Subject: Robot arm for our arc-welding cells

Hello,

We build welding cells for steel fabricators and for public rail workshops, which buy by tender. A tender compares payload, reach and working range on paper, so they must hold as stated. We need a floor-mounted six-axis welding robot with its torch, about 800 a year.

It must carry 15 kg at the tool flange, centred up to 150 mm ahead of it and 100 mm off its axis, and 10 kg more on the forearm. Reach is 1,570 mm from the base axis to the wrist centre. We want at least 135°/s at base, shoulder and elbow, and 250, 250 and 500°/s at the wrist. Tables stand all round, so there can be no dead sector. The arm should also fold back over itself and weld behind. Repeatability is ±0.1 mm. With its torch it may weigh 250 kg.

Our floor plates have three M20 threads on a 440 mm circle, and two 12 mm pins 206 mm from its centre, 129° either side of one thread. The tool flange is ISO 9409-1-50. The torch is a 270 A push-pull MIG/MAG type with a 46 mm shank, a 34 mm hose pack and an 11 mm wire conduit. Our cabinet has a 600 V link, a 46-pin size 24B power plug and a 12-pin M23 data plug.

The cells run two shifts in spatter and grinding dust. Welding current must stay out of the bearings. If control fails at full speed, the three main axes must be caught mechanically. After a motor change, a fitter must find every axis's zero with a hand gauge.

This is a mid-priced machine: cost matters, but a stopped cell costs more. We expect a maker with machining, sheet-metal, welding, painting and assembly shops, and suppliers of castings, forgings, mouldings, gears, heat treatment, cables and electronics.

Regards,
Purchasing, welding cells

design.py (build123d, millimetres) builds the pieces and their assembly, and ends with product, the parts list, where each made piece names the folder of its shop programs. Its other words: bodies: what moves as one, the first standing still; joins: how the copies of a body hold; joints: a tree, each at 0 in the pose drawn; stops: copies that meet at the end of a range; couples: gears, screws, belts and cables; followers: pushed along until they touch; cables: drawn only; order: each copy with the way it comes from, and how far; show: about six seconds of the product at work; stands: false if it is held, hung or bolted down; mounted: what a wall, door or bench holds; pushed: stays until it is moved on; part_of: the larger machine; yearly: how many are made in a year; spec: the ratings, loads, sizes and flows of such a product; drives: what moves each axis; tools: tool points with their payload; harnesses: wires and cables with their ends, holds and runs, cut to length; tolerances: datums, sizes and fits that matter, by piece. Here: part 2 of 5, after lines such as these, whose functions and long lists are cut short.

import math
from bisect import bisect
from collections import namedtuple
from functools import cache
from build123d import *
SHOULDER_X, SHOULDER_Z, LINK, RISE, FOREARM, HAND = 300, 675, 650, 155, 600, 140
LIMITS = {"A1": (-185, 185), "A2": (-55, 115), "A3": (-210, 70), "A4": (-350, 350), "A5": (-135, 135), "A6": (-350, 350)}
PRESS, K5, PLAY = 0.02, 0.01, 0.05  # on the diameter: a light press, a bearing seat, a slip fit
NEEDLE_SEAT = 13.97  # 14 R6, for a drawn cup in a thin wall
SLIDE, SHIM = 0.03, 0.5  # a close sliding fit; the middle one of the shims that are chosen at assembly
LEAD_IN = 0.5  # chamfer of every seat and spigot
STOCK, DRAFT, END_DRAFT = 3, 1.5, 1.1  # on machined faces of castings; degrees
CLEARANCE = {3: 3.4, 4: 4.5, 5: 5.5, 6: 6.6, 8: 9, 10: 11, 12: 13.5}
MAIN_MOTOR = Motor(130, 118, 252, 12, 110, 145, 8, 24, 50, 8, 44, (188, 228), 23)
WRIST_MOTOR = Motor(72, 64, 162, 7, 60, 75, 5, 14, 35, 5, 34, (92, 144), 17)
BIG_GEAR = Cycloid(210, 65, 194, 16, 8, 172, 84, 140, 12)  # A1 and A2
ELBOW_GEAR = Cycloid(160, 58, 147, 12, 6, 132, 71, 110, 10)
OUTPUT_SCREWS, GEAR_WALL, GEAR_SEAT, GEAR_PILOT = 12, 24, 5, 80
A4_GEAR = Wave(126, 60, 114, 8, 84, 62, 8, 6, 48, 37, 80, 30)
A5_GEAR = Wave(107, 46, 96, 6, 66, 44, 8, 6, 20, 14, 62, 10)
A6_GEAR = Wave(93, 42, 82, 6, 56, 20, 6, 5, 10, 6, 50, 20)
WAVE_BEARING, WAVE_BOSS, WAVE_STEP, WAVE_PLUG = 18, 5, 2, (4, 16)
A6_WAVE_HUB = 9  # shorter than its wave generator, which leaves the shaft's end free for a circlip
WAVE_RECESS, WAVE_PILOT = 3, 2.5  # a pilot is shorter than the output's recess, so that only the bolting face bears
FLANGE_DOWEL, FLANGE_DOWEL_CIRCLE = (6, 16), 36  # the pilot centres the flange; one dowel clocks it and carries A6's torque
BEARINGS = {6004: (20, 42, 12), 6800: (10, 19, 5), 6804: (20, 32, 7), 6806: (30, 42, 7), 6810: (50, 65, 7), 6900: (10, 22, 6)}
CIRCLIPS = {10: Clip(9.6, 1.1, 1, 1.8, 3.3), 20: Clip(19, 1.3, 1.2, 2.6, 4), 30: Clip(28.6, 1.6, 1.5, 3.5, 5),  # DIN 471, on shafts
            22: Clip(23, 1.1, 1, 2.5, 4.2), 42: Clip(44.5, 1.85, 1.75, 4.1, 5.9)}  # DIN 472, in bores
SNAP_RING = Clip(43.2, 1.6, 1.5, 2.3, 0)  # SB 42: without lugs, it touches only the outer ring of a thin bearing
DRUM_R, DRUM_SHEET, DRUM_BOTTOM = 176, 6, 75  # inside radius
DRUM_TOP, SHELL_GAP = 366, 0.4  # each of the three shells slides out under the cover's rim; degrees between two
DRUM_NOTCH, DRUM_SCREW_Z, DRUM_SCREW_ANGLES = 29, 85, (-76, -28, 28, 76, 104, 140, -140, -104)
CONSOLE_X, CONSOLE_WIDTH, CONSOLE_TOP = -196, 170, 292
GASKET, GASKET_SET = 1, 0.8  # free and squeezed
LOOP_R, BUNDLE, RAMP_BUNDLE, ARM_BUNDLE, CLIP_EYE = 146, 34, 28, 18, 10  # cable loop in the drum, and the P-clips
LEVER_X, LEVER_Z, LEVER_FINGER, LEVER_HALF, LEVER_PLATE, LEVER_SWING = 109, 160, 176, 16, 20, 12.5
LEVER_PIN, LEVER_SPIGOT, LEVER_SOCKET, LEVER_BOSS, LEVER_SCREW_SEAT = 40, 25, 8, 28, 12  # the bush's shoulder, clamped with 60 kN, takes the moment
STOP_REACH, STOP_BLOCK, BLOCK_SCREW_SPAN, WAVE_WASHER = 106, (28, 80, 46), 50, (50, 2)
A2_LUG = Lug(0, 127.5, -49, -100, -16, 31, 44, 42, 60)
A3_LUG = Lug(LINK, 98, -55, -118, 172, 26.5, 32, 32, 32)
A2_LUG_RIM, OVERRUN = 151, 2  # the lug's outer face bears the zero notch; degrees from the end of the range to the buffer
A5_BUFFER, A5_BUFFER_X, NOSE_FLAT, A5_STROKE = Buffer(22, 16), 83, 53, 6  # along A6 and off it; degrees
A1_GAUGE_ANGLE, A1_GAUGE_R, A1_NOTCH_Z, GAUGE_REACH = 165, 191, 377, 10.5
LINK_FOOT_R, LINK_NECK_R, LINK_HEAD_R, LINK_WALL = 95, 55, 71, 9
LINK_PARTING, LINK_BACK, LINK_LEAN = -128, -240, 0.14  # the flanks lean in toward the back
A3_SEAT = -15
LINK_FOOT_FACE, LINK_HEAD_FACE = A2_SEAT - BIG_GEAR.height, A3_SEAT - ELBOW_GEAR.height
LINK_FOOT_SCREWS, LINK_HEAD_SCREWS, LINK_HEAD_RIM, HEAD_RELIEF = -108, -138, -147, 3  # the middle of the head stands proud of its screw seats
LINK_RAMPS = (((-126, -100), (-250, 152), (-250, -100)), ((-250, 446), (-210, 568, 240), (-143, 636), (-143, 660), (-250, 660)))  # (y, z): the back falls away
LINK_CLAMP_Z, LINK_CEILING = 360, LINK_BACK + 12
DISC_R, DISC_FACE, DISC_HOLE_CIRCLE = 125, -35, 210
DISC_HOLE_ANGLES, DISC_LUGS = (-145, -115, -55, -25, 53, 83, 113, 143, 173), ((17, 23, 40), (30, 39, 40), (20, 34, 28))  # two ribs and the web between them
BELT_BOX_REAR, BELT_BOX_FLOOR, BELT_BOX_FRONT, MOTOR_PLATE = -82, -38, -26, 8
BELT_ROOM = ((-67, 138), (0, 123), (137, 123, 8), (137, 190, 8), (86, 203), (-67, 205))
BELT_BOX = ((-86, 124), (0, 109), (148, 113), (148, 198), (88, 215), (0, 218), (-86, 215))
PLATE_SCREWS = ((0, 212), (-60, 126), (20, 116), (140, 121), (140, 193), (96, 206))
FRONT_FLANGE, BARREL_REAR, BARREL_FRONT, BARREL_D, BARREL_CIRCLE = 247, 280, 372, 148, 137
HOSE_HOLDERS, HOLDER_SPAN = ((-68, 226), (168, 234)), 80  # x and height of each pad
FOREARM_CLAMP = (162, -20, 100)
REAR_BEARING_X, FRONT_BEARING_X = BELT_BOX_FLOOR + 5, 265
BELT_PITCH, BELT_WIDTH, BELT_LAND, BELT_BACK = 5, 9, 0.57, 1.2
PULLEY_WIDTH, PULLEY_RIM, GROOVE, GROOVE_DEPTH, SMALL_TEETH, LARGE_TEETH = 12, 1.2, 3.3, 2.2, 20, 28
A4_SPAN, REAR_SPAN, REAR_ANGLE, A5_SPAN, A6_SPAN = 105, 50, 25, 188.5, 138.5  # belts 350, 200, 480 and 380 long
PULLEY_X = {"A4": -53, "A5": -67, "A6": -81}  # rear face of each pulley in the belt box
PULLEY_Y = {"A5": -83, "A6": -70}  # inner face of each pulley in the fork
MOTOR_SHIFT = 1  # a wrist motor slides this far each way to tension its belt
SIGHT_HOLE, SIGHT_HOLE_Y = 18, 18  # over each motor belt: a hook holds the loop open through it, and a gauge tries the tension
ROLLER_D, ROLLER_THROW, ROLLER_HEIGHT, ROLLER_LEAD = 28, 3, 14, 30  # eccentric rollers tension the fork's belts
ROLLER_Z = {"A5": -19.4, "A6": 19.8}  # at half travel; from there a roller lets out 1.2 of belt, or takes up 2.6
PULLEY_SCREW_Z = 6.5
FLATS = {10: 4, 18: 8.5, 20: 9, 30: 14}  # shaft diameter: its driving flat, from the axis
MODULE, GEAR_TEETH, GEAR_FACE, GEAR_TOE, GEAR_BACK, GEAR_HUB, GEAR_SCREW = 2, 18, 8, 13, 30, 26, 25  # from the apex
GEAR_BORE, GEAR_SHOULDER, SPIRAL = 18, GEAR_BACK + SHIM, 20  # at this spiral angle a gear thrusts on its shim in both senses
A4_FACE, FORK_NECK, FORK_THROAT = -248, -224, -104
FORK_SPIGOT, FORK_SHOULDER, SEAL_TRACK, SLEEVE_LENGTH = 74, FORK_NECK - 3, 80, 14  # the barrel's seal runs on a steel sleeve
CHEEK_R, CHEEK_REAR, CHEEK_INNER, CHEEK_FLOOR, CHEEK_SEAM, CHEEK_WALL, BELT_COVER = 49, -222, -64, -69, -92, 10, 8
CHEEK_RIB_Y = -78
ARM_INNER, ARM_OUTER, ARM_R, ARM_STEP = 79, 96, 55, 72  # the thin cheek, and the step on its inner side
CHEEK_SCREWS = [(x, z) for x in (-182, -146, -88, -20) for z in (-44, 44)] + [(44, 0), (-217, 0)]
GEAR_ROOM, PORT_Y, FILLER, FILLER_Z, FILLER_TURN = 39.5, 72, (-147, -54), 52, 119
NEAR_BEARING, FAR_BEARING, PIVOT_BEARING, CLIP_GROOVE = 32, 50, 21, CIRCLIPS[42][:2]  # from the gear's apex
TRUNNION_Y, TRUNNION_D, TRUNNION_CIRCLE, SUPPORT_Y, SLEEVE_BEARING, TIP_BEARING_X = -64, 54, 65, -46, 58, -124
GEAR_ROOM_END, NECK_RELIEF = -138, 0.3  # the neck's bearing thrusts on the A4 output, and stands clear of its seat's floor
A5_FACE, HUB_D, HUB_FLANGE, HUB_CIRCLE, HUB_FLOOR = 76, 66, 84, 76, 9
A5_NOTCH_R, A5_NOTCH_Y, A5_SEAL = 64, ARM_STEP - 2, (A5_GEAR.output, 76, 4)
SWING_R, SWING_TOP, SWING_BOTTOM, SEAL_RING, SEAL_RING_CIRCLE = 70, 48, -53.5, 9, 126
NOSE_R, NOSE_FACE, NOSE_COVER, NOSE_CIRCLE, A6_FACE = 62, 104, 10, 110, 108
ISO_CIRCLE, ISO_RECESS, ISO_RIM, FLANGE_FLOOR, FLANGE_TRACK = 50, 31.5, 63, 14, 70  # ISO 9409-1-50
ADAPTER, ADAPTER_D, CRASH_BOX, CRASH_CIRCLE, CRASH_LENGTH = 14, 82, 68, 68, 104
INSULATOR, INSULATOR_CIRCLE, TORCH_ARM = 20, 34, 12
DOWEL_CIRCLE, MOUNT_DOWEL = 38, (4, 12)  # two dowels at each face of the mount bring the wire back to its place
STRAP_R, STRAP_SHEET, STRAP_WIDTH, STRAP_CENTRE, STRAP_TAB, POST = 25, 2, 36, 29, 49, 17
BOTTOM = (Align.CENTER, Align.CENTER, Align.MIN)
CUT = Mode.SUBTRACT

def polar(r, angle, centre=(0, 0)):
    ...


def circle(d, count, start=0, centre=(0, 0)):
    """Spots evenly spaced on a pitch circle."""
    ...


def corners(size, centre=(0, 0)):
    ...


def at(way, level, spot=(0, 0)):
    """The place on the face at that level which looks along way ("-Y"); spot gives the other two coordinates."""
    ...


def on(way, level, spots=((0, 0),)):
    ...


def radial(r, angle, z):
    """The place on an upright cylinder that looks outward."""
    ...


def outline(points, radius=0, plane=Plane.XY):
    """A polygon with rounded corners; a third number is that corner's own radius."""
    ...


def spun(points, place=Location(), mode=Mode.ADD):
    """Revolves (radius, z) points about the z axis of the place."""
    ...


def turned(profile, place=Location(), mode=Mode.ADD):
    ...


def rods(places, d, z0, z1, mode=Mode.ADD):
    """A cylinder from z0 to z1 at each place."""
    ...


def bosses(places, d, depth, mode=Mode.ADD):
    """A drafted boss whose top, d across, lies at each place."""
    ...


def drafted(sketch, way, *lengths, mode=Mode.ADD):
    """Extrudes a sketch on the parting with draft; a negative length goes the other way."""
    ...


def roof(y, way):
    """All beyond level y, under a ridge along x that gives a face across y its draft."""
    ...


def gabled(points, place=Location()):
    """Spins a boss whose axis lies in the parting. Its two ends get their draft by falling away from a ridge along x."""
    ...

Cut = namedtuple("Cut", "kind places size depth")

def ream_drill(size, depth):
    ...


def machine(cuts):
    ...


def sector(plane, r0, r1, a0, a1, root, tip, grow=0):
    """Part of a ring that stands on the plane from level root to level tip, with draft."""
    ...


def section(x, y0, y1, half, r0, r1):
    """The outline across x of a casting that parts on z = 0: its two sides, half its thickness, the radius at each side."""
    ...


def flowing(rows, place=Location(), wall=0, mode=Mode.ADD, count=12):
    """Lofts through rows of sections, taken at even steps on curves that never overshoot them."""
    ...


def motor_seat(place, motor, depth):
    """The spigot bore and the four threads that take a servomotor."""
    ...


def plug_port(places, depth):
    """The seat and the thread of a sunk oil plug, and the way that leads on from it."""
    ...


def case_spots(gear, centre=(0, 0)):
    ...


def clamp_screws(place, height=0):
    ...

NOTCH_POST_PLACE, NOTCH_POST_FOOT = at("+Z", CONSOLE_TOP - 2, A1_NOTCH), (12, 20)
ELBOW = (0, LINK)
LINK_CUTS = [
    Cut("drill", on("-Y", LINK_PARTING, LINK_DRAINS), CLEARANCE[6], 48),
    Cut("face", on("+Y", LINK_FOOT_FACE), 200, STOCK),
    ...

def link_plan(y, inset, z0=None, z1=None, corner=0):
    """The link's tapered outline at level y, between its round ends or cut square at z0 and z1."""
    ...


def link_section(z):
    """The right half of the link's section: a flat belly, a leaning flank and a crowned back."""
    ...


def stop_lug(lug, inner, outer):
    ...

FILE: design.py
@cache
def link_casting():
    with BuildPart() as link:
        loft([outline([*link_section(z), (0, LINK_BACK - 3, 200), *[(-x, y, r) for x, y, r in link_section(z)[::-1]]], plane=Plane.XY.offset(z))
              for z in range(0, LINK + 1, 65)])
        foot = link_section(0)
        revolve(outline([(0, foot[0][1], 0), *foot, (0, LINK_BACK - 3, 0)]), Axis.Y, 180)
        for ramp in LINK_RAMPS:
            extrude(outline(ramp, plane=Plane.YZ), 110, both=True, mode=CUT)
        floor = LINK_HEAD_SCREWS - HEAD_RELIEF - STOCK
        spun([(0, floor), (61, floor), (62, LINK_HEAD_RIM), (LINK_HEAD_R, LINK_HEAD_RIM, 4), (LINK_HEAD_R + 0.6, LINK_PARTING),
              (LINK_HEAD_R - 0.6, LINK_HEAD_FACE + STOCK), (0, LINK_HEAD_FACE + STOCK)], at("+Y", 0, ELBOW))
        bosses(on("+Y", LINK_FOOT_FACE + STOCK), BIG_GEAR.output + 2, 16)
        add([stop_lug(A2_LUG, BIG_GEAR.d / 2 + 5, A2_LUG_RIM), stop_lug(A3_LUG, A3_LUG.r - 14, A3_LUG.r + 20)])
    return link.part


@cache
def link_room():
    """The cable tunnel, and the window at each end through which the core is held."""
    with BuildPart() as room:
        loft([link_plan(y, LINK_WALL, z1=122, corner=30) for y in (LINK_BACK - 20, LINK_FOOT_SCREWS - 2)])
        loft([link_plan(y, LINK_WALL + 2, 468, 622, 24) for y in (LINK_BACK - 20, LINK_HEAD_SCREWS - HEAD_RELIEF - 2)])
        faces = []
        for z, floor in ((70, -112), (250, -115), (470, -112), (574, -142)):
            half = LINK_FOOT_R - (LINK_FOOT_R - LINK_NECK_R) * z / LINK - LINK_WALL - 5
            narrow = half - LINK_LEAN * (LINK_PARTING - LINK_CEILING)
            faces.append(outline([(half, floor), (-half, floor), (-narrow, LINK_CEILING), (narrow, LINK_CEILING)], 12, Plane.XY.offset(z)))
        loft(faces, ruled=True)
    return room.part


def make_link_arm():
    with BuildPart() as link:
        add(link_casting())
        add(link_room(), mode=CUT)
        machine(LINK_CUTS)
    return link.part


A4_LINE = (0, RISE)
BEAM = Rot(90, 0, 0)  # the forearm parts on its centre plane
BEAM_ROWS = ((-74, 122, 221, 80, 18, 14), (-20, 121, 220, 71, 22, 15), (60, 117, 214, 58, 22, 16), (160, 108, 205, 50, 16, 18), (254, 107, 203, 48, 30, 30))
A3_MOTOR = at("+Y", A3_SEAT + GEAR_WALL)
WRIST_MOTOR_SPOTS = {"A4": (A4_SPAN, RISE), "A5": polar(REAR_SPAN, REAR_ANGLE, A4_LINE), "A6": polar(REAR_SPAN, 180 - REAR_ANGLE, A4_LINE)}
FOREARM_CLAMP_PLACE = Pos(FOREARM_CLAMP[0], 0, FOREARM_CLAMP[2]) * Rot(-DRAFT, 0, 0) * at("-Z", 0, (0, FOREARM_CLAMP[1]))
HOLDER_PLACES = [Pos(x, 0, z) for x, z in HOSE_HOLDERS]
POST_PLACES = [place * Pos(0, side * HOLDER_SPAN / 2) for place in HOLDER_PLACES for side in (1, -1)]
BARREL_SCREWS = circle(BARREL_CIRCLE, 12, 15)
A3_GAUGE = at("+Y", DISC_FACE + 11, polar(A3_LUG.r, 90 - A3_LUG.middle))
SIGHT_HOLES = [HOLDER_PLACES[0] * Pos(0, side * SIGHT_HOLE_Y) for side in (1, -1)]
ARM_CLIP = at("+Y", BELT_BOX[2][0], (-58, 132)) * Rot(0, 0, -90)
ARM_CLIP_SCREW = ARM_CLIP * Pos(ARM_BUNDLE / 2 + CLIP_EYE, 0)
DISC_HOLES = [polar(DISC_HOLE_CIRCLE / 2, a) for a in DISC_HOLE_ANGLES]
DISC_CUTS = [Cut("drill", on("-Y", DISC_FACE, DISC_HOLES), 13, 37), Cut("sink", on("-Y", DISC_FACE, DISC_HOLES), 16, 0)]
OIL_WAYS = (-105, 165)
FOREARM_PLUGS = on("+Y", A3_SEAT + GEAR_WALL, [polar(75, a) for a in OIL_WAYS])
FOREARM_CUTS = [
    Cut("face", on("+Y", A3_SEAT + GEAR_WALL), 180, STOCK),
    *motor_seat(A3_MOTOR, MAIN_MOTOR, 15),
    Cut("bore", [A3_MOTOR], 60, GEAR_WALL + STOCK),
    Cut("fine", FOREARM_PLUGS, 8, GEAR_WALL),
    Cut("through", [ARM_CLIP_SCREW], 6, 11),
    Cut("spot", [A3_GAUGE], 20, 26),
    Cut("fine", [A3_GAUGE], 8, 11),
    Cut("pad", on("+Y", A4_SPAN - 37.5, [(BELT_BOX_FRONT + 11, RISE)]), (22, 150), 82.5),
    Cut("bore", on("-Y", DISC_FACE), ELBOW_GEAR.d + 10, 12),
    Cut("seat", on("-Y", DISC_FACE + 12), ELBOW_GEAR.d, A3_SEAT - DISC_FACE - 12),
    Cut("tap", on("-Y", A3_SEAT, case_spots(ELBOW_GEAR)), 6, 14),
    Cut("bore", on("-Y", A3_SEAT, [polar(68, a) for a in OIL_WAYS]), 18, 4),
    Cut("pad", on("-X", BELT_BOX_REAR, [(31, 165)]), (250, 124), 8),
    Cut("seat", on("-X", BELT_BOX_FLOOR, [A4_LINE]), 42, REAR_BEARING_X + 7 - BELT_BOX_FLOOR),
    Cut("groove", on("-X", REAR_BEARING_X - SNAP_RING.width, [A4_LINE]), *SNAP_RING[:2]),
    Cut("bore", on("-X", BELT_BOX_FLOOR, [WRIST_MOTOR_SPOTS["A4"]]), WRIST_MOTOR.spigot + 2 * MOTOR_SHIFT, 13),
    Cut("through", on("-X", BELT_BOX_FLOOR, circle(WRIST_MOTOR.circle, 4, 45, WRIST_MOTOR_SPOTS["A4"])), 5, 12),
    Cut("tap", on("-X", BELT_BOX_REAR, PLATE_SCREWS), 5, 14),
    Cut("face", on("+X", BARREL_REAR + 2.5, [A4_LINE]), 160, 6),
    Cut("face", on("+X", BARREL_REAR, [A4_LINE]), (170, A4_GEAR.d - PLAY), 2.5),
    Cut("seat", on("+X", BARREL_REAR + 2.5, [A4_LINE]), 47, 9),
    Cut("seat", on("+X", BARREL_REAR - 6.5, [A4_LINE]), 42, BARREL_REAR - 6.5 - FRONT_BEARING_X),
    Cut("drill", on("+X", BARREL_REAR, [(y, z + RISE) for y, z in BARREL_SCREWS]), CLEARANCE[5], 36),
    Cut("pad", HOLDER_PLACES, (50, 120), 6),
    Cut("tap", POST_PLACES, 6, 13),
    Cut("bore", SIGHT_HOLES, SIGHT_HOLE, 24),
    Cut("tap", clamp_screws(FOREARM_CLAMP_PLACE), 6, 13),
    Cut("face", on("-X", FRONT_FLANGE, [A4_LINE]), (160, 126), 4),
]


def beam_arch(wall=0):
    """The beam's belly arches over the elbow disc."""
    r = DISC_R + wall
    spun([(0, DISC_FACE + 1 + wall), (r + 1, DISC_FACE + 1 + wall, 3 + wall), (r + 18, -95), (0, -95)], at("+Y", 0), CUT)


@cache
def forearm_casting():
    with BuildPart() as arm:
        # belt box, drafted toward both sides
        extrude(outline(BELT_BOX, 10, Plane.YZ.offset(BELT_BOX_REAR - 8)), 80, dir=(1, 0, 0))
        rear, front = BELT_BOX_REAR - 2, BELT_BOX_FRONT + 2
        extrude(outline([(rear - 4, 0), (rear, -150), (rear + 14, -150), (rear + 22, -50), (front + 4, 0), (front, 150), (rear, 150)]), 240, dir=(0, 0, 1), mode=Mode.INTERSECT)
        flowing(BEAM_ROWS, BEAM, count=8)
        beam_arch()
        gabled([(0, FRONT_FLANGE - 3), (BARREL_D / 2, FRONT_FLANGE - 3), (BARREL_D / 2, BARREL_REAR + 6), (0, BARREL_REAR + 6)],
               at("+X", 0, A4_LINE) * Rot(0, 0, 90))
        # elbow disc, its web to the beam, the stop lug and the motor pad
        spun([(0, DISC_FACE), (DISC_R - 1, DISC_FACE, 3), (DISC_R, 0), (DISC_R - 1, 1), (88, 1), (86, A3_SEAT + GEAR_WALL + STOCK), (0, A3_SEAT + GEAR_WALL + STOCK)], at("+Y", 0))
        shelf = [(198, FOREARM_CLAMP[2]), (202, 130), (-72, 130)]
        drafted(outline([(-74, 80), (122, 10), (123.5, FOREARM_CLAMP[2]), *shelf], 4, Plane.XZ), (0, 1, 0), DISC_FACE + 1.5)
        drafted(outline([(-72, 113), (120, 113), (126, FOREARM_CLAMP[2]), *shelf], 4, Plane.XZ), (0, 1, 0), 12)
        for a0, a1, height in DISC_LUGS:
            drafted(outline([polar(87, a0 - 1), polar(122, a0 + 1), polar(122, a1 - 1), polar(87, a1 + 1)], 3, Plane.XZ.offset(30)), (0, -1, 0), height)
        # a low rib runs on from the lug; a tab and a groove lie beside the gauge
        sector(Plane.XZ, DISC_R - 8, DISC_R - 4.5, 37, 52, 30, 2.5 - DISC_FACE)
        drafted(Rot(0, A3_LUG.middle + 5, 0) * outline(corners((26, 26), (0, DISC_R)), 3, Plane.XZ), (0, 1, 0), DISC_FACE + 4)
        rods([at("+X", 26, (DISC_FACE - 2.5, -98)) * Rot(20, 0, 0)], 8, 0, 45, CUT)
        bosses(on("+Y", A3_SEAT - STOCK), ELBOW_GEAR.d - 8, 20, CUT)
        # ribs from the front flange along both flanks, the back and the belly
        for side in (1, -1):
            loft([outline([(side * 40, RISE - 9, 0), (side * y, RISE - 8), (side * y, RISE + 8), (side * 40, RISE + 9, 0)], 7, Plane.YZ.offset(x))
                  for x, y in ((148, 49), (172, 57), (250, 62))])
            loft([BEAM * section(x, *sorted((RISE + side * 34, RISE + side * height)), 8, 6, 6) for x, height in ((HOSE_HOLDERS[1][0] + 14 * (1 - side), 54), (250, 61))])
        for x, z in HOSE_HOLDERS:  # pads for the hose holders
            end = HOLDER_SPAN / 2 + 11
            with BuildPart(mode=Mode.PRIVATE) as pad:
                extrude(outline([(13, 0, 0), (11, end), (-11, end), (-13, 0, 0), (-11, -end), (11, -end)], 11), 44, both=True)
                extrude(Rot(90, 0, 0) * roof(3.5, 1), 20, both=True, mode=CUT)
            add(Pos(x, 0, z) * pad.part)
    return arm.part


@cache
def forearm_room():
    """The belt box, the tunnel for the wrist shafts and the two bearing bores that join them."""
    with BuildPart() as room:
        extrude(outline(BELT_ROOM, 17, Plane.YZ.offset(BELT_BOX_FLOOR)), 80, dir=(-1, 0, 0))
        flowing(BEAM_ROWS[1:], BEAM, wall=8, count=8)
        beam_arch(8)
        rods(on("+X", 0, [A4_LINE]), 38, BELT_BOX_FLOOR - 5, BARREL_REAR + 40)
    return room.part


def make_forearm():
    with BuildPart() as arm:
        add(forearm_casting())
        add(forearm_room(), mode=CUT)
        machine(FOREARM_CUTS + DISC_CUTS)
    return arm.part


FORK_ROWS = ((FORK_NECK - 2, -72, 72, 72, 71, 71), (-206, -76, 72, 69, 66, 68), (-180, -86, 70, 60, 48, 58), (-150, -90, 68, 53, 22, 44),
             (-122, -90, 80, 50.5, 8, 22), (-96, -90, 95, 50, 6, 10), (-60, -90, 97, 50, 6, 8), (-4, -90, 96, 50, 6, 7))
THROAT = ((70, CHEEK_INNER, 0), (FORK_THROAT, CHEEK_INNER, 16), (FORK_THROAT, 58, 24), (-84, ARM_INNER, 14), (70, ARM_INNER, 0))
THROAT_FLARE = ((0, 0), (41, 1), (46, 2.2), (49.5, 5), (58, 16))  # height, and how far the throat has opened there
CROSS_SHAFTS = ((-A5_SPAN, 0), (-A6_SPAN, 0))
FILLER_PLACE = at("+Z", FILLER_Z, FILLER) * Rot(0, 0, FILLER_TURN)
FILLER_SCREWS = circle(44, 2)
THROAT_BUFFERS = [Rot(0, side * LIMITS["A5"][1], 0) * Pos(A5_BUFFER_X, 0, -side * (NOSE_FLAT + 0.5 + A5_BUFFER.length)) * Rot(90 - side * 90, 0, 0) for side in (1, -1)]
FORK_PLUG = at("-Z", -51, (-165, 0))
A5_GAUGE = at("+Y", A5_NOTCH_Y + GAUGE_REACH + 2.5, (-A5_NOTCH_R, 0))
ROLLER_SEATS = [at("-Y", CHEEK_FLOOR + 2, (ROLLER_LEAD - ROLLER_THROW - span, ROLLER_Z[axis])) for axis, span in (("A6", A6_SPAN), ("A5", A5_SPAN))]
GREASE_WAY = at("+Z", FILLER_Z - 5, (FILLER[0], FILLER[1] + 6)) * Rot(45, 0, 0)  # from the filler, over the sealed bearings, to the gears

FORK_CUTS = [
    Cut("pad", on("-Y", CHEEK_SEAM, [(-86, 0)]), (290, 116), 6),
    Cut("bore", on("-Y", CHEEK_FLOOR), 77, TRUNNION_Y - CHEEK_FLOOR),
    Cut("seat", on("-Y", TRUNNION_Y), TRUNNION_D, 11),
    Cut("through", on("-Y", TRUNNION_Y, circle(TRUNNION_CIRCLE, 4, 45)), 4, 10),
    Cut("seat", on("-Y", CHEEK_FLOOR, CROSS_SHAFTS), 42, -CHEEK_FLOOR - NEAR_BEARING),
    Cut("bore", on("-Y", -NEAR_BEARING, CROSS_SHAFTS), GEAR_ROOM, 20),
    Cut("bore", on("-Y", -NEAR_BEARING, CROSS_SHAFTS[1:]), 30, 21.5),
    Cut("groove", on("-Y", -FAR_BEARING - 12 - CLIP_GROOVE[1], CROSS_SHAFTS), *CLIP_GROOVE),
    Cut("tap", on("-Y", CHEEK_SEAM, CHEEK_SCREWS), 4, 10.5),
    Cut("spot", ROLLER_SEATS[:1], 23.5, 2),
    Cut("spot", ROLLER_SEATS[1:], 13, 2),
    Cut("tap", ROLLER_SEATS, 4, 9.5),
    Cut("face", on("+Y", ARM_OUTER - 4), HUB_FLANGE + 1, 7),
    Cut("seat", on("+Y", ARM_OUTER - 4), HUB_D, 16),
    Cut("through", on("+Y", ARM_OUTER - 4, circle(HUB_CIRCLE, 8)), 4, 15),
    Cut("face", on("+Y", PORT_Y, CROSS_SHAFTS[:1]), 68, 5),
    Cut("seat", on("+Y", PORT_Y, CROSS_SHAFTS[:1]), 52, 10),
    Cut("spot", [A5_GAUGE], 18, 21),
    Cut("fine", [A5_GAUGE], 8, 12),
    Cut("face", on("-X", A4_FACE - WAVE_PILOT), 100, 6),
    Cut("face", on("-X", A4_FACE), (100, A4_GEAR.pilot - PLAY), WAVE_PILOT),
    Cut("face", on("-X", FORK_SHOULDER), (160, FORK_SPIGOT), FORK_SHOULDER - A4_FACE),
    Cut("face", on("-X", FORK_NECK), (180, 136), FORK_NECK - FORK_SHOULDER),
    Cut("seat", on("-X", A4_FACE - WAVE_PILOT), 42, BEARINGS[6004][2] + WAVE_PILOT - WAVE_RECESS + NECK_RELIEF),
    Cut("spot", on("-X", GEAR_ROOM_END), GEAR_ROOM, GEAR_ROOM_END - A4_FACE - 9),
    Cut("spot", on("-X", TIP_BEARING_X), 22, TIP_BEARING_X - GEAR_ROOM_END),
    Cut("bore", on("-X", TIP_BEARING_X), *ream_drill(*BEARINGS[6800][1:])),
    Cut("pin", on("-X", TIP_BEARING_X), *BEARINGS[6800][1:]),
    Cut("tap", on("-X", A4_FACE, circle(A4_GEAR.out_circle, A4_GEAR.out_count)), 6, 14),
    Cut("face", [FILLER_PLACE], 60, 30),
    Cut("tap", [FILLER_PLACE * Pos(*p) for p in FILLER_SCREWS], 4, 9.5),
    Cut("seat", [FILLER_PLACE], 32, 9),
    *plug_port([FORK_PLUG], 34),
]
FORK_JIG_CUTS = [
    Cut("bore", [GREASE_WAY], 6, 52),
    Cut("tap", THROAT_BUFFERS, 4, 7.5),
    Cut("sink", on("-Z", -FORK_SPIGOT / 2, [(A4_FACE + 4, 0)]), 4, 0),  # A4 zero notch
    Cut("sink", on("+Z", 72.3, [(FORK_NECK + 5, 0)]), 5, 0),  # meets the mark on the barrel near zero
]


def cheek_outline(y, inset=0):
    r = CHEEK_R - inset
    with BuildSketch(Plane.XZ.offset(-y)) as cheek:
        add(outline([(CHEEK_REAR + inset, -r), (0, -r, 0), (0, r, 0), (CHEEK_REAR + inset, r)], 42 - inset))
        Circle(r)
    return cheek.sketch


def ring_room():
    """What a core leaves free for the A5 reducer, inside the thin cheek."""
    with BuildPart() as room:
        gabled([(0, ARM_STEP - 20), (ARM_R + 3, ARM_STEP - 20), (ARM_R + 3, ARM_INNER + 3), (0, ARM_INNER + 3)], at("+Y", 0))
    return room.part


def cheek_step():
    with BuildPart() as step:
        drafted(outline([(FORK_THROAT - 6, ARM_STEP), (-20, ARM_STEP), (-20, ARM_INNER + 5), (FORK_THROAT - 6, ARM_INNER + 5)]), (0, 0, 1), 44, -44)
        add(ring_room(), mode=CUT)
    return step.part


def nose_scoop():
    """Room for the nose at the end of its buffer's stroke; the end wall rises with draft."""
    r, end = NOSE_R + 2, Rot(0, LIMITS["A5"][0] - A5_STROKE, 0) * at("+X", NOSE_FACE + NOSE_COVER + 3.5) * Rot(0, 0, -90)
    with BuildPart() as scoop:
        for place, size in ((end, r), (Pos(-3, 0, 60) * end, r - 1)):
            with BuildSketch(place):
                Circle(size)
        loft()
        rods([end], 2 * r, -60, 0)
    return scoop.part


def buffer_pad():
    """A wedge on the throat's floor, with a face for each buffer."""
    with BuildPart() as pad:
        drafted(outline(corners((32, 26), (FORK_THROAT - 11, 0)), 8), (0, 0, 1), 14, -14)
        for seat in THROAT_BUFFERS:
            split(bisect_by=Plane(seat), keep=Keep.BOTTOM)
    return pad.part


@cache
def fork_casting():
    with BuildPart() as fork:
        # the round neck flows into a deep cheek, which holds the belts, and a thin one
        flowing(FORK_ROWS)
        extrude(cheek_outline(-20), 82, dir=(0, -1, 0))
        extrude(roof(CHEEK_SEAM - 4, -1), 260, both=True, mode=CUT)
        for side in (1, -1):
            levels = [outline([(x - flare, y + math.copysign(flare, y), r and r + flare) for x, y, r in THROAT], plane=Plane.XY.offset(side * z)) for z, flare in THROAT_FLARE]
            loft(levels, ruled=True, mode=CUT)
        add(cheek_step())
        gabled([(0, -55), (40, -55, 2), (45, CHEEK_INNER - 4), (0, CHEEK_INNER - 4)], at("+Y", 0))
        gabled([(0, ARM_INNER - 1.5), (ARM_R, ARM_INNER - 1.5, 3), (ARM_R, ARM_OUTER + 1, 7), (0, ARM_OUTER + 1)], at("+Y", 0))
        for r, end in ((43, A4_FACE - 6), (73, FORK_NECK - 7.5)):
            gabled([(0, end), (r, end), (r, FORK_NECK - 0.2), (0, FORK_NECK - 0.2)], at("+X", 0))
        gabled([(0, 44), (44, 44), (32, 66, 20), (31, PORT_Y + 3), (0, PORT_Y + 3)], at("+Y", 0, CROSS_SHAFTS[0]))
        gabled([(0, 88), (21, 88), (19.5, ARM_OUTER + 6, 2), (0, ARM_OUTER + 6)], at("+Y", 0, (-71, 0)))
        bosses([FILLER_PLACE * Pos(0, 0, 2)], 58, 18)
        for side in (1, -1):  # a rounded rib runs along each edge of the deep cheek; the thin one is relieved beside its gauge
            spun([(0, -116), (8, -116, 7), (8, -10, 7), (0, -10)], at("+X", 0, (CHEEK_RIB_Y, side * (CHEEK_R - 3.5))))
            loft([outline(corners((44 + z / 10, 40), (3 - A5_NOTCH_R, y - 20)), 3, Plane.XY.offset(side * z)) for y, z in ((ARM_STEP - 1, 14), (ARM_INNER + 8, 53))], mode=CUT)
        add([nose_scoop(), Rot(180, 0, 0) * nose_scoop()], mode=CUT)
        add(buffer_pad())
    return fork.part


@cache
def fork_room():
    """The belt room, the gear room under the port, and the bores that join them."""
    with BuildPart() as room:
        extrude(cheek_outline(CHEEK_FLOOR, CHEEK_WALL), 50, dir=(0, -1, 0))
        rods(on("-Y", 0, CROSS_SHAFTS), 35, 13, 75)
        rods(on("+X", 0), 36, A4_FACE - 35, GEAR_ROOM_END - 3)
        spun([(0, 10), (15, 10), (30, 26, 6), (30, 52, 6), (23, 60), (23, PORT_Y + 30), (0, PORT_Y + 30)], at("+Y", 0, CROSS_SHAFTS[0]))
    return room.part


def make_fork():
    with BuildPart() as fork:
        add(fork_casting())
        add(fork_room(), mode=CUT)
        machine(FORK_CUTS + FORK_JIG_CUTS)
    return fork.part


COVER_SEAT, COVER_FLOOR = CHEEK_SEAM - GASKET_SET, CHEEK_SEAM - GASKET_SET - 4
BELT_COVER_CUTS = [
    Cut("pad", on("+Y", COVER_SEAT, [(-86, 0)]), (290, 116), 1.5),
    Cut("drill", on("+Y", COVER_SEAT, CHEEK_SCREWS), CLEARANCE[4], BELT_COVER),
    Cut("spot", on("-Y", COVER_SEAT - 6, CHEEK_SCREWS), 8, 3),
]


@cache
def belt_cover_casting():
    with BuildPart() as cover:
        drafted(cheek_outline(COVER_FLOOR), (0, -1, 0), BELT_COVER - 4, -5.5)
        fillet(cover.faces().sort_by(Axis.Y)[0].edges(), 2)
        drafted(cheek_outline(COVER_SEAT + 1.5, CHEEK_WALL), (0, -1, 0), 5.5, mode=CUT)
    return cover.part


def make_belt_cover():
    with BuildPart() as cover:
        add(belt_cover_casting())
        machine(BELT_COVER_CUTS)
    return cover.part


A5_FLOOR, A6_FLOOR = A5_FACE - A5_GEAR.length, A6_FACE - A6_GEAR.length
NOSE_SCREWS = circle(NOSE_CIRCLE, 8, 22.5)
SEAL_RING_SCREWS = circle(SEAL_RING_CIRCLE, 6, 30)
SWING_PLUG, MITRE_ROOM = at("-X", 4 - SWING_R, (8, 0)), 26  # the plug opens on the mitre gears; holes lead on from there to both reducers
A6_GREASE_WAYS = on("+X", A6_FLOOR, [polar(28, angle) for angle in (135, -135)])
SWING_OUTLET, OUTLET_WAY = at("-Y", -52, (57, 0)), on("+X", A6_FLOOR, [(-28, 0)])  # old grease leaves from the A6 reducer
SWING_CUTS = [
    Cut("face", on("+Y", SWING_TOP), 2 * SWING_R + 2, 24),
    Cut("seat", on("+Y", SWING_TOP), A5_GEAR.d, SWING_TOP - A5_FLOOR),
    Cut("tap", on("+Y", A5_FLOOR, circle(A5_GEAR.circle, A5_GEAR.count, 30)), 5, 13),
    Cut("tap", on("+Y", SWING_TOP, SEAL_RING_SCREWS), 5, 13),
    Cut("seat", on("+Y", A5_FLOOR), BEARINGS[6900][1], A5_FLOOR - PIVOT_BEARING),
    Cut("bore", on("+Y", PIVOT_BEARING), 18, 3),
    Cut("groove", on("+Y", PIVOT_BEARING + BEARINGS[6900][2] + CIRCLIPS[22].width), *CIRCLIPS[22][:2]),
    Cut("drill", on("+Y", A5_FLOOR, circle(41, 3, 60)), 8, 8),
    Cut("face", on("-Y", SWING_BOTTOM), 96, 6),
    Cut("seat", on("-Y", SWING_BOTTOM), 65, SUPPORT_Y - SWING_BOTTOM),
    Cut("bore", on("-Y", SUPPORT_Y), 60, 1.5),
    Cut("seat", on("-Y", SUPPORT_Y + 1.5), 42, -SUPPORT_Y - 1.5 - NEAR_BEARING),
    Cut("bore", on("-Y", -NEAR_BEARING), GEAR_ROOM, 10),
    Cut("face", on("+X", NOSE_FACE), 2 * NOSE_R + 10, 6),
    Cut("seat", on("+X", NOSE_FACE), A6_GEAR.d, NOSE_FACE - A6_FLOOR),
    Cut("seat", on("+X", A6_FLOOR), 42, A6_FLOOR - NEAR_BEARING),
    Cut("bore", on("+X", NEAR_BEARING), GEAR_ROOM, 18),
    Cut("groove", on("+X", FAR_BEARING + 12 + CLIP_GROOVE[1]), *CLIP_GROOVE),
    Cut("tap", on("+X", A6_FLOOR, circle(A6_GEAR.circle, A6_GEAR.count, 30)), 5, 12),
    Cut("tap", on("+X", NOSE_FACE, NOSE_SCREWS), 5, 13),
    Cut("bore", A6_GREASE_WAYS + OUTLET_WAY, 16, 1.5),
    Cut("drill", OUTLET_WAY, 6, 9),
    *plug_port([SWING_OUTLET], 26),
    Cut("drill", A6_GREASE_WAYS, 6, 54),
    Cut("spot", [SWING_PLUG], 16, 5),
    Cut("port", [SWING_PLUG], 8, 10),
    Cut("drill", [SWING_PLUG], 6, SWING_R - MITRE_ROOM - 2),
]


@cache
def swing_casting():
    with BuildPart() as housing:
        gabled([(0, 10), (44, 10), (50, 46), (NOSE_R, 62, 10), (NOSE_R, NOSE_FACE + 4), (0, NOSE_FACE + 4)], at("+X", 0))
        for side in (1, -1):  # flats that meet the buffers
            extrude(outline([(y, side * z) for y, z in ((14, NOSE_FLAT), (18, 65), (-18, 65), (-14, NOSE_FLAT))], plane=Plane.YZ.offset(80)), 40, both=True, mode=CUT)
        gabled([(0, SWING_BOTTOM - 3), (40.5, SWING_BOTTOM - 3), (46, -40, 10), (SWING_R, -6, 20), (SWING_R, SWING_TOP + 4), (0, SWING_TOP + 4)], at("+Y", 0))
        # ledge and boss on the nose
        drafted(outline([(SWING_R - 8, 40), (99, 40), (99, NOSE_R + 1), (SWING_R - 8, NOSE_R + 1)], 3), (0, 0, 1), 31, -31)
        gabled([(0, NOSE_R - 4), (13, NOSE_R - 4), (13, ARM_STEP - 1, 3), (0, ARM_STEP - 1)], at("+Y", 0, (85, 0)))
    return housing.part


@cache
def swing_room():
    """The room of the mitre gears, open to both reducers and to the trunnion."""
    with BuildPart() as room:
        wall = [(MITRE_ROOM, PIVOT_BEARING + 1.5, 2), (16, PIVOT_BEARING + 1.5), (12, PIVOT_BEARING - 2), (7, PIVOT_BEARING - 2), (7, A5_FLOOR + STOCK)]  # bears the pivot shaft
        spun([(0, -85), (17, -85), (17, -MITRE_ROOM), (MITRE_ROOM, -MITRE_ROOM, 4), *wall, (50, A5_FLOOR + STOCK), (50, 80), (0, 80)], at("+Y", 0))
        spun([(0, 0), (16.5, 0), (16.5, A6_FLOOR + STOCK), (43, A6_FLOOR + STOCK), (43, 135), (0, 135)], at("+X", 0))
    return room.part


def make_swing_housing():
    with BuildPart() as housing:
        add(swing_casting())
        add(swing_room(), mode=CUT)
        machine(SWING_CUTS)
    return housing.part


# ======== Turned pieces: a (diameter, z) profile, and what is milled or drilled after ========


def turned_piece(profile, cuts=()):
    with BuildPart() as piece:
        turned(profile)
        machine(cuts)
    return piece.part


def stepped(start, *steps):
    """(diameter, z) points of lengths that follow one another; a step is (diameter, where it ends)."""
    ends = [start, *(z for _, z in steps)]
    return [(d, z) for (d, _), z0, z1 in zip(steps, ends, ends[1:]) for z in (z0, z1)]


def flat(d, z0, z1):
    """The driving flat on the +x side of a shaft."""
    return Cut("pad", on("+X", FLATS[d], [(0, (z0 + z1) / 2)]), (d, z1 - z0), d / 2 - FLATS[d] + PRESS)


def clip_groove(d, z):
    """The groove of a circlip that backs whatever lies beyond level z."""
    clip = CIRCLIPS[d]
    return Cut("face", on("-Z", z), (d + 1, clip.groove), clip.width)


# The three nested shafts stand on the forearm's x
A4_PLUG = [FOREARM + A4_FACE - A4_GEAR.length + z for z in WAVE_PLUG]
A5_TUBE_SEAL, SHAFT_SEAL, NEEDLE = (20, 26, 4), (10, 14, 3), 10  # each shaft is sealed in the tube round it; the length of a needle bearing
SEALED_NEEDLE = 14  # those under the pulleys have two lips and their own grease; belts set to 40 N a run tilt the shaft 5 minutes in them
A4_TUBE_END = A4_PLUG[1] + 6
A4_TUBE = stepped(PULLEY_X["A4"], (30 + K5, REAR_BEARING_X + 7), (32, FRONT_BEARING_X), (30 + K5, A4_TUBE_END),
                  (A5_TUBE_SEAL[1], A4_TUBE_END - A5_TUBE_SEAL[2]), (24, PULLEY_X["A4"]))
A4_TUBE_CUTS = [flat(30, PULLEY_X["A4"], PULLEY_X["A4"] + PULLEY_WIDTH), flat(30, A4_PLUG[0], A4_TUBE_END)]
A4_TUBE_GROOVES = [clip_groove(30, A4_PLUG[1] + CIRCLIPS[30].width)]
A5_APEX, A6_APEX, NECK_BEARING_X = FOREARM - A5_SPAN, FOREARM - A6_SPAN, A4_FACE - WAVE_RECESS
FRONT_NEEDLE_X = A5_APEX - GEAR_SCREW - 3 - NEEDLE  # on this span the A6 shaft whirls above 6200 rpm; it turns at 5030
A5_TUBE = stepped(PULLEY_X["A5"], (20, A5_APEX - GEAR_SHOULDER), (GEAR_BORE + PRESS, A5_APEX - GEAR_TOE),
                  (NEEDLE_SEAT, FRONT_NEEDLE_X - SHAFT_SEAL[2]), (12, PULLEY_X["A5"] + SEALED_NEEDLE), (NEEDLE_SEAT, PULLEY_X["A5"]))
A5_TUBE_CUTS = [flat(20, PULLEY_X["A5"], PULLEY_X["A5"] + PULLEY_WIDTH), flat(GEAR_BORE, A5_APEX - GEAR_SCREW - 4, A5_APEX - GEAR_SCREW + 5)]
A5_TUBE_GROOVES = [clip_groove(20, FOREARM + NECK_BEARING_X)]
A6_SHAFT = stepped(BELT_BOX_REAR - 5, (10, FOREARM + TIP_BEARING_X + 5), (0, BELT_BOX_REAR - 5))
A6_SHAFT_CUTS = [flat(10, BELT_BOX_REAR - 5, PULLEY_X["A6"] + PULLEY_WIDTH), flat(10, A6_APEX - GEAR_SCREW - 4, A6_APEX - GEAR_SCREW + 5)]
A6_SHAFT_GROOVES = [clip_groove(10, x) for x in (A6_APEX - GEAR_SHOULDER, FOREARM + TIP_BEARING_X)]
GEAR_SPACER = stepped(NECK_BEARING_X + 12, (25, -A5_SPAN - GEAR_SHOULDER), (20.1, NECK_BEARING_X + 12))
PULLEY_SPACER = stepped(PULLEY_X["A4"] + PULLEY_WIDTH, (32, REAR_BEARING_X), (30.05, PULLEY_X["A4"] + PULLEY_WIDTH))  # it runs inside the snap ring
GEAR_FLAT = flat(GEAR_BORE, GEAR_SCREW - 5, GEAR_SCREW + 4)
SHAFT_END = {axis: PULLEY_WIDTH - y for axis, y in PULLEY_Y.items()}
A6_HUB_END = A6_FLOOR + WAVE_PLUG[0] + A6_WAVE_HUB
SHORT_SHAFT_GROOVES = [clip_groove(20, A6_HUB_END + CIRCLIPS[20].width)]  # on the cross shaft it stays empty under the pulley


def make_a4_tube():
    return turned_piece(A4_TUBE, A4_TUBE_CUTS + A4_TUBE_GROOVES)


def make_a5_tube():
    return turned_piece(A5_TUBE, A5_TUBE_CUTS + A5_TUBE_GROOVES)


def make_a6_shaft():
    return turned_piece(A6_SHAFT, A6_SHAFT_CUTS + A6_SHAFT_GROOVES)


def make_gear_spacer():
    return turned_piece(GEAR_SPACER)


def make_pulley_spacer():
    return turned_piece(PULLEY_SPACER)


def gear_shaft(end):
    """A mitre gear's shaft, measured from the gear's apex, with a collar between its two bearings."""
    return (stepped(GEAR_TOE, (GEAR_BORE + PRESS, GEAR_SHOULDER), (20, NEAR_BEARING + 12), (24, FAR_BEARING), (20, end), (0, GEAR_TOE)),
            [GEAR_FLAT, flat(20, end - PULLEY_WIDTH, end)])


def make_long_gear_shaft():
    return turned_piece(*gear_shaft(SHAFT_END["A5"]))


def make_short_gear_shaft():
    profile, flats = gear_shaft(SHAFT_END["A6"])
    return turned_piece(profile, flats + SHORT_SHAFT_GROOVES)


A6_SLEEVE = stepped(GEAR_TOE, (GEAR_BORE + PRESS, GEAR_SHOULDER), (20, NEAR_BEARING + 12), (23, SLEEVE_BEARING), (20, SHAFT_END["A6"]),
                    (NEEDLE_SEAT, NEAR_BEARING + 12), (11, GEAR_TOE))
A6_SLEEVE_CUTS = gear_shaft(SHAFT_END["A6"])[1]
# The washer is screwed tight on this end and leaves the wave generator 0.1 of play, so the circlip bears only the reducer's thrust, 120 N
PIVOT_END = A5_FLOOR + WAVE_PLUG[1] + 0.1
PIVOT_SHAFT = stepped(-SHAFT_END["A5"], (10, PIVOT_END), (0, -SHAFT_END["A5"]))
PIVOT_SHAFT_CUTS = [flat(10, -SHAFT_END["A5"], PULLEY_Y["A5"]), flat(10, A5_FLOOR + WAVE_PLUG[0], PIVOT_END)]
PIVOT_SHAFT_GROOVES, PIVOT_SHAFT_THREAD = [clip_groove(10, PIVOT_BEARING)], [Cut("tap", on("+Z", PIVOT_END), 4, 10)]


def make_a6_sleeve():
    return turned_piece(A6_SLEEVE, A6_SLEEVE_CUTS)


def make_pivot_shaft():
    return turned_piece(PIVOT_SHAFT, PIVOT_SHAFT_CUTS + PIVOT_SHAFT_GROOVES + PIVOT_SHAFT_THREAD)


def pulley_d(teeth):
    return teeth * BELT_PITCH / math.pi - 2 * BELT_LAND


def pulley_profile(teeth, bore):
    """The turned blank; a bore that gets a flat is broached from a smaller one."""
    pilot, mouth = 2 * FLATS[bore] - 0.25 if bore in FLATS else bore, bore + 2 * LEAD_IN
    lead = (mouth - pilot) / 2
    return [*stepped(0, (round(pulley_d(teeth)) + 6, PULLEY_RIM), (pulley_d(teeth), PULLEY_WIDTH)),
            (mouth, PULLEY_WIDTH), (pilot, PULLEY_WIDTH - lead), (pilot, lead), (mouth, 0)]


def flatted_section(d, play):
    """A broached bore with a flat; a negative play makes it a press fit."""
    with BuildSketch() as bore:
        Circle((d + play) / 2)
        with Locations((FLATS[d] + d / 2, 0)):
            Rectangle(d, d, mode=CUT)
    return bore.sketch


def flatted_bore(d, play, z0, z1):
    extrude(Pos(0, 0, z0) * flatted_section(d, play), z1 - z0, mode=CUT)


def key_top(motor):
    return motor.shaft / 2 + {5: 2.3, 8: 3.3}[motor.key]  # DIN 6885 hub depth


def keyed_bore(motor, z0, z1):
    rods([Location()], motor.shaft, z0, z1, CUT)
    with Locations((key_top(motor) / 2, 0, z0)):
        Box(key_top(motor), motor.key, z1 - z0, align=BOTTOM, mode=CUT)


def screw_seat(bore):
    """How far from the axis a pulley's set screw meets the flat or the key."""
    return FLATS.get(bore, key_top(WRIST_MOTOR) - 0.3)


def pulley_cuts(teeth, bore):
    rim = pulley_d(teeth) / 2
    return [Cut("through", on("+X", rim, [(0, PULLEY_SCREW_Z)]), 4, math.ceil(rim - screw_seat(bore)))]


def pulley(teeth, bore):
    """An HTD 5M pulley with one rim; the two pulleys of a belt have their rims on opposite sides."""
    with BuildPart() as wheel:
        turned(pulley_profile(teeth, bore))
        with BuildSketch(Plane.XY.offset(PULLEY_RIM)):
            with PolarLocations(pulley_d(teeth) / 2 - GROOVE_DEPTH + GROOVE, teeth):
                SlotOverall(2 * GROOVE, GROOVE)
        extrude(amount=PULLEY_WIDTH, mode=CUT)
        if bore == WRIST_MOTOR.shaft:
            keyed_bore(WRIST_MOTOR, 0, PULLEY_WIDTH)
        else:
            flatted_bore(bore, SLIDE, 0, PULLEY_WIDTH)
        machine(pulley_cuts(teeth, bore))
    return wheel.part


def make_motor_pulley():
    return pulley(SMALL_TEETH, WRIST_MOTOR.shaft)


def make_shaft_pulley():
    return pulley(SMALL_TEETH, 10)


def make_wrist_pulley():
    return pulley(SMALL_TEETH, 20)


def make_a4_motor_pulley():
    return pulley(LARGE_TEETH, WRIST_MOTOR.shaft)


def make_a4_pulley():
    return pulley(LARGE_TEETH, 30)


A4_SEAT = FOREARM + A4_FACE - WAVE_STEP
BARREL = [*stepped(BARREL_REAR, (BARREL_D + 3, BARREL_REAR + 20)), (BARREL_D, BARREL_REAR + 23),
          *stepped(BARREL_FRONT - 8, (BARREL_D - 3, BARREL_FRONT), (100, BARREL_FRONT - 10), (92, A4_SEAT), (A4_GEAR.d, BARREL_REAR))]
A4_GAUGE_R = A4_GEAR.d / 2 + 6  # the cartridge seats outside the reducer's bore
A4_GAUGE, BARREL_PLUGS = radial(A4_GAUGE_R, -90, A4_SEAT + 6), [radial(BARREL_D / 2 - 3, angle, BARREL_REAR + 8) for angle in (90, -90)]
BARREL_BLANK = radial(BARREL_D / 2, 90, BARREL_REAR + 32)  # a blanked thread for a hose guide
BARREL_CUTS = [
    Cut("tap", on("-Z", BARREL_REAR, BARREL_SCREWS), 5, 14),
    Cut("tap", on("-Z", A4_SEAT, circle(A4_GEAR.circle, A4_GEAR.count, 22.5)), 5, 14),
    Cut("spot", [A4_GAUGE], 18, 6),
    Cut("port", [A4_GAUGE], 8, 9),
    Cut("drill", [A4_GAUGE], 7, 24),
    Cut("spot", BARREL_PLUGS, 13, 6),
    Cut("fine", BARREL_PLUGS, 8, 9),
    Cut("tap", [BARREL_BLANK], 4, 6.5),
    Cut("sink", [radial((BARREL_D - 3) / 2, 90, BARREL_FRONT - 4)], 5, 0),  # A4 zero mark
]


def make_wrist_barrel():
    return turned_piece(BARREL, BARREL_CUTS)


SLEEVE_TIP = FORK_SHOULDER - SLEEVE_LENGTH
SEAL_SLEEVE = [(SEAL_TRACK - 4.5, SLEEVE_TIP), *stepped(SLEEVE_TIP + 4, (SEAL_TRACK, FORK_SHOULDER), (FORK_SPIGOT - 3 * PRESS, SLEEVE_TIP))]  # DIN 3760 track and lead-in


def make_seal_sleeve():
    return turned_piece(SEAL_SLEEVE)


# The reducer alone locates the hand along A5: the support bearing slides on the trunnion, whose shoulder stands 1 clear
SLEEVE_SEAT = BEARINGS[6804][1] + SLIDE  # the sleeve's bearing is tight on the sleeve; its standing ring slides in here, up to its shim
TRUNNION = stepped(-SUPPORT_Y, (50 - PRESS, 8 - SUPPORT_Y), (TRUNNION_D - PLAY, -TRUNNION_Y), (76, 4 - TRUNNION_Y), (28, SLEEVE_BEARING + 7 + SHIM), (SLEEVE_SEAT, -SUPPORT_Y))
TRUNNION_SCREWS = on("+Z", 4 - TRUNNION_Y, circle(TRUNNION_CIRCLE, 4, 45))
TRUNNION_CUTS = [Cut("drill", TRUNNION_SCREWS, CLEARANCE[4], 4), Cut("sink", TRUNNION_SCREWS, 9, 0)]


def make_trunnion():
    return turned_piece(TRUNNION, TRUNNION_CUTS)


HUB = stepped(A5_FACE - WAVE_PILOT, (A5_GEAR.pilot - PLAY, A5_FACE), (HUB_D - PLAY, ARM_OUTER - 4), (HUB_FLANGE, ARM_OUTER), (56, A5_FACE + HUB_FLOOR), (0, A5_FACE - WAVE_PILOT))
HUB_SCREWS, HUB_RIM_SCREWS = on("+Z", A5_FACE + HUB_FLOOR, circle(A5_GEAR.out_circle, A5_GEAR.out_count)), on("+Z", ARM_OUTER, circle(HUB_CIRCLE, 8))
HUB_CUTS = [Cut("drill", HUB_SCREWS, CLEARANCE[6], HUB_FLOOR), Cut("drill", HUB_RIM_SCREWS, CLEARANCE[4], 4), Cut("through", on("+Z", A5_FACE + HUB_FLOOR), 4, 12)]
CHEEK_COVER = [*stepped(ARM_OUTER - 3, (55.9, ARM_OUTER), (64, ARM_OUTER + 2)), (56, ARM_OUTER + 5), (0, ARM_OUTER + 5), (0, ARM_OUTER - 3)]
CHEEK_COVER_CUTS = [Cut("drill", on("+Z", ARM_OUTER + 5), CLEARANCE[4], 8), Cut("sink", on("+Z", ARM_OUTER + 5), 9, 0)]


def make_a5_hub():
    return turned_piece(HUB, HUB_CUTS)


def make_cheek_cover():
    return turned_piece(CHEEK_COVER, CHEEK_COVER_CUTS)


SWING_RING = stepped(SWING_TOP, (2 * SWING_R - 1, SWING_TOP + SEAL_RING), (114, SWING_TOP + 15), (A5_GEAR.d, SWING_TOP))
SWING_RING_CUTS = [Cut("drill", on("+Z", SWING_TOP + SEAL_RING, SEAL_RING_SCREWS), CLEARANCE[5], SEAL_RING),
                   Cut("ream", on("+Z", SWING_TOP + SEAL_RING, [(-A5_NOTCH_R, 0)]), 6, SEAL_RING)]
NOTCH_PIN = stepped(SWING_TOP + 1, (6 + PRESS, SWING_TOP + SEAL_RING), (9, A5_NOTCH_Y), (0, SWING_TOP + 1))
NOTCH_PIN_CUTS = [Cut("sink", on("+Z", A5_NOTCH_Y), 4, 0)]  # A5 zero notch
NOTCH_POST_TOP = A1_NOTCH_Z - NOTCH_POST_PLACE.position.Z
NOTCH_POST = stepped(2 - NOTCH_POST_FOOT[1], (NOTCH_POST_FOOT[0] + 2 * PRESS, 0), (14, NOTCH_POST_TOP), (0, 2 - NOTCH_POST_FOOT[1]))
NOTCH_POST_CUTS = [Cut("sink", on("+Z", NOTCH_POST_TOP), 4, 0)]  # A1 zero notch
BUSH_COLLAR = LEVER_PLATE + WAVE_WASHER[1]
LEVER_BUSH = stepped(0.5 - LEVER_SOCKET, (LEVER_SPIGOT - SLIDE, 0), (LEVER_PIN - 2 * PLAY, BUSH_COLLAR), (WAVE_WASHER[0], BUSH_COLLAR + 4),
                     (20, LEVER_SCREW_SEAT), (CLEARANCE[12], 0.5 - LEVER_SOCKET))
NOSE_RING = stepped(NOSE_FACE, (2 * NOSE_R, NOSE_FACE + NOSE_COVER), (90, A6_FACE - 1.8), (A6_GEAR.d, NOSE_FACE))
NOSE_RING_CUTS = [Cut("drill", on("+Z", NOSE_FACE + NOSE_COVER, NOSE_SCREWS), CLEARANCE[5], NOSE_COVER)]
FILLER_CAP = stepped(-7, (32 - PLAY, 0), (54, 4), (29, 1), (0, -7))
FILLER_CAP_CUTS = [Cut("spot", on("+Z", 2, FILLER_SCREWS), 8, 2), Cut("drill", on("+Z", 2, FILLER_SCREWS), CLEARANCE[4], 2), Cut("fine", on("+Z", 1), 8, 8)]


def make_swing_ring():
    return turned_piece(SWING_RING, SWING_RING_CUTS)


def make_notch_pin():
    return turned_piece(NOTCH_PIN, NOTCH_PIN_CUTS)


def make_notch_post():
    return turned_piece(NOTCH_POST, NOTCH_POST_CUTS)


def make_lever_bush():
    return turned_piece(LEVER_BUSH)


def make_nose_cover():
    return turned_piece(NOSE_RING, NOSE_RING_CUTS)

def make_filler_cap():
    return turned_piece(FILLER_CAP, FILLER_CAP_CUTS)


# The flange's face is ISO 9409-1-50-7-M6
ISO_HOLES = circle(ISO_CIRCLE, 8)
TOOL_FLANGE = stepped(A6_FACE - WAVE_PILOT, (A6_GEAR.pilot - PLAY, A6_FACE), (FLANGE_TRACK, HAND - 8), (ISO_RIM - PRESS, HAND), (ISO_RECESS, A6_FACE + FLANGE_FLOOR), (0, A6_FACE - WAVE_PILOT))
FLANGE_SCREWS = on("+Z", A6_FACE + FLANGE_FLOOR, circle(A6_GEAR.out_circle, A6_GEAR.out_count))
FLANGE_DOWELS = circle(FLANGE_DOWEL_CIRCLE, 1, 90)
A6_GAUGE = at("-Y", -46, (HAND - 16, 0))
TOOL_FLANGE_CUTS = [
    Cut("drill", FLANGE_SCREWS, CLEARANCE[5], FLANGE_FLOOR),
    Cut("tap", on("+Z", HAND, ISO_HOLES[1:]), 6, 12),
    Cut("ream", on("+Z", HAND, ISO_HOLES[:1]), 6, 8),
    Cut("ream", on("-Z", A6_FACE, FLANGE_DOWELS), FLANGE_DOWEL[0], FLANGE_DOWEL[1] / 2),
    Cut("sink", [radial(FLANGE_TRACK / 2, 180, A6_GAUGE.position.X)], 4, 0),  # A6 zero notch
]
TORCH_ADAPTER = stepped(HAND - 5, (ISO_RECESS - PLAY, HAND), (ADAPTER_D, HAND + ADAPTER), (30, HAND + ADAPTER - 3), (0, HAND - 5))
ADAPTER_SCREWS = on("+Z", HAND + 7, ISO_HOLES[1::2])
TORCH_ADAPTER_CUTS = [
    Cut("spot", ADAPTER_SCREWS, 11, 7),
    Cut("drill", ADAPTER_SCREWS, CLEARANCE[6], 7),
    Cut("ream", on("+Z", HAND + ADAPTER, ISO_HOLES[:1]), 6.03, ADAPTER),
    Cut("through", on("+Z", HAND + ADAPTER, circle(CRASH_CIRCLE, 6, 30)), 4, ADAPTER),
]
INSULATING_DISC = stepped(0, (48, INSULATOR), (0, 0))
INSULATOR_SCREWS, ARM_SCREWS = circle(INSULATOR_CIRCLE, 3, 30), circle(INSULATOR_CIRCLE, 3, 90)
HEAD_DOWELS, ARM_DOWELS = circle(DOWEL_CIRCLE, 2), circle(DOWEL_CIRCLE, 2, 60)
INSULATING_DISC_CUTS = [
    Cut("spot", on("+Z", 6, INSULATOR_SCREWS), 10, INSULATOR - 6),
    Cut("drill", on("+Z", 6, INSULATOR_SCREWS), CLEARANCE[5], 6),
    Cut("tap", on("+Z", INSULATOR, ARM_SCREWS), 5, 14.5),
    Cut("ream", on("-Z", 0, HEAD_DOWELS) + on("+Z", INSULATOR, ARM_DOWELS), MOUNT_DOWEL[0], 7),
]
HOLDER_POST = [(21, 0), (18, POST), (CLEARANCE[6], POST), (CLEARANCE[6], 0)]


def make_tool_flange():
    return turned_piece(TOOL_FLANGE, TOOL_FLANGE_CUTS)


def make_torch_adapter():
    return turned_piece(TORCH_ADAPTER, TORCH_ADAPTER_CUTS)


def make_insulating_disc():  # no screw or dowel bridges it
    return turned_piece(INSULATING_DISC, INSULATING_DISC_CUTS)


def make_holder_post():
    return turned_piece(HOLDER_POST)


# ======== Pieces from sheet and plate ========


def plate(sketch, thickness, cuts=()):
    with BuildPart() as piece:
        extrude(sketch, thickness, dir=(0, 0, 1))
        machine(cuts)
    return piece.part


DRUM_HOLES = [radial(DRUM_R + DRUM_SHEET, angle, DRUM_SCREW_Z) for angle in DRUM_SCREW_ANGLES]
Panel = namedtuple("Panel", "start end cuts")
FRONT_SHELL, SIDE_SHELL, REAR_SHELL = (Panel(start, end, [Cut("drill", holes, CLEARANCE[5], DRUM_SHEET + 1)]) for start, end, holes in (
    (-90, 90 - SHELL_GAP, DRUM_HOLES[:4]), (90, A1_GAUGE_ANGLE - SHELL_GAP, DRUM_HOLES[4:6]),
    (A1_GAUGE_ANGLE + SHELL_GAP, 270, [Rot(0, 0, SHELL_GAP) * hole for hole in DRUM_HOLES[6:]])))  # two part at the notch post


def drum_shell(panel):
    wall = outline([(DRUM_R, DRUM_BOTTOM), (DRUM_R + DRUM_SHEET, DRUM_BOTTOM), (DRUM_R + DRUM_SHEET, DRUM_TOP), (DRUM_R, DRUM_TOP)], plane=Plane.XZ)
    notch = outline([(0, 0), polar(250, 180 - DRUM_NOTCH), polar(250, 180 + DRUM_NOTCH)])  # clears the console
    with BuildPart() as shell:
        revolve(Rot(0, 0, panel.start) * wall, Axis.Z, panel.end - panel.start)
        extrude(notch, CONSOLE_TOP + 2, dir=(0, 0, 1), mode=CUT)
        machine(panel.cuts)
    return shell.part


def make_drum_front():
    return drum_shell(FRONT_SHELL)


def make_drum_side():
    return drum_shell(SIDE_SHELL)


def make_drum_rear():
    return drum_shell(REAR_SHELL)
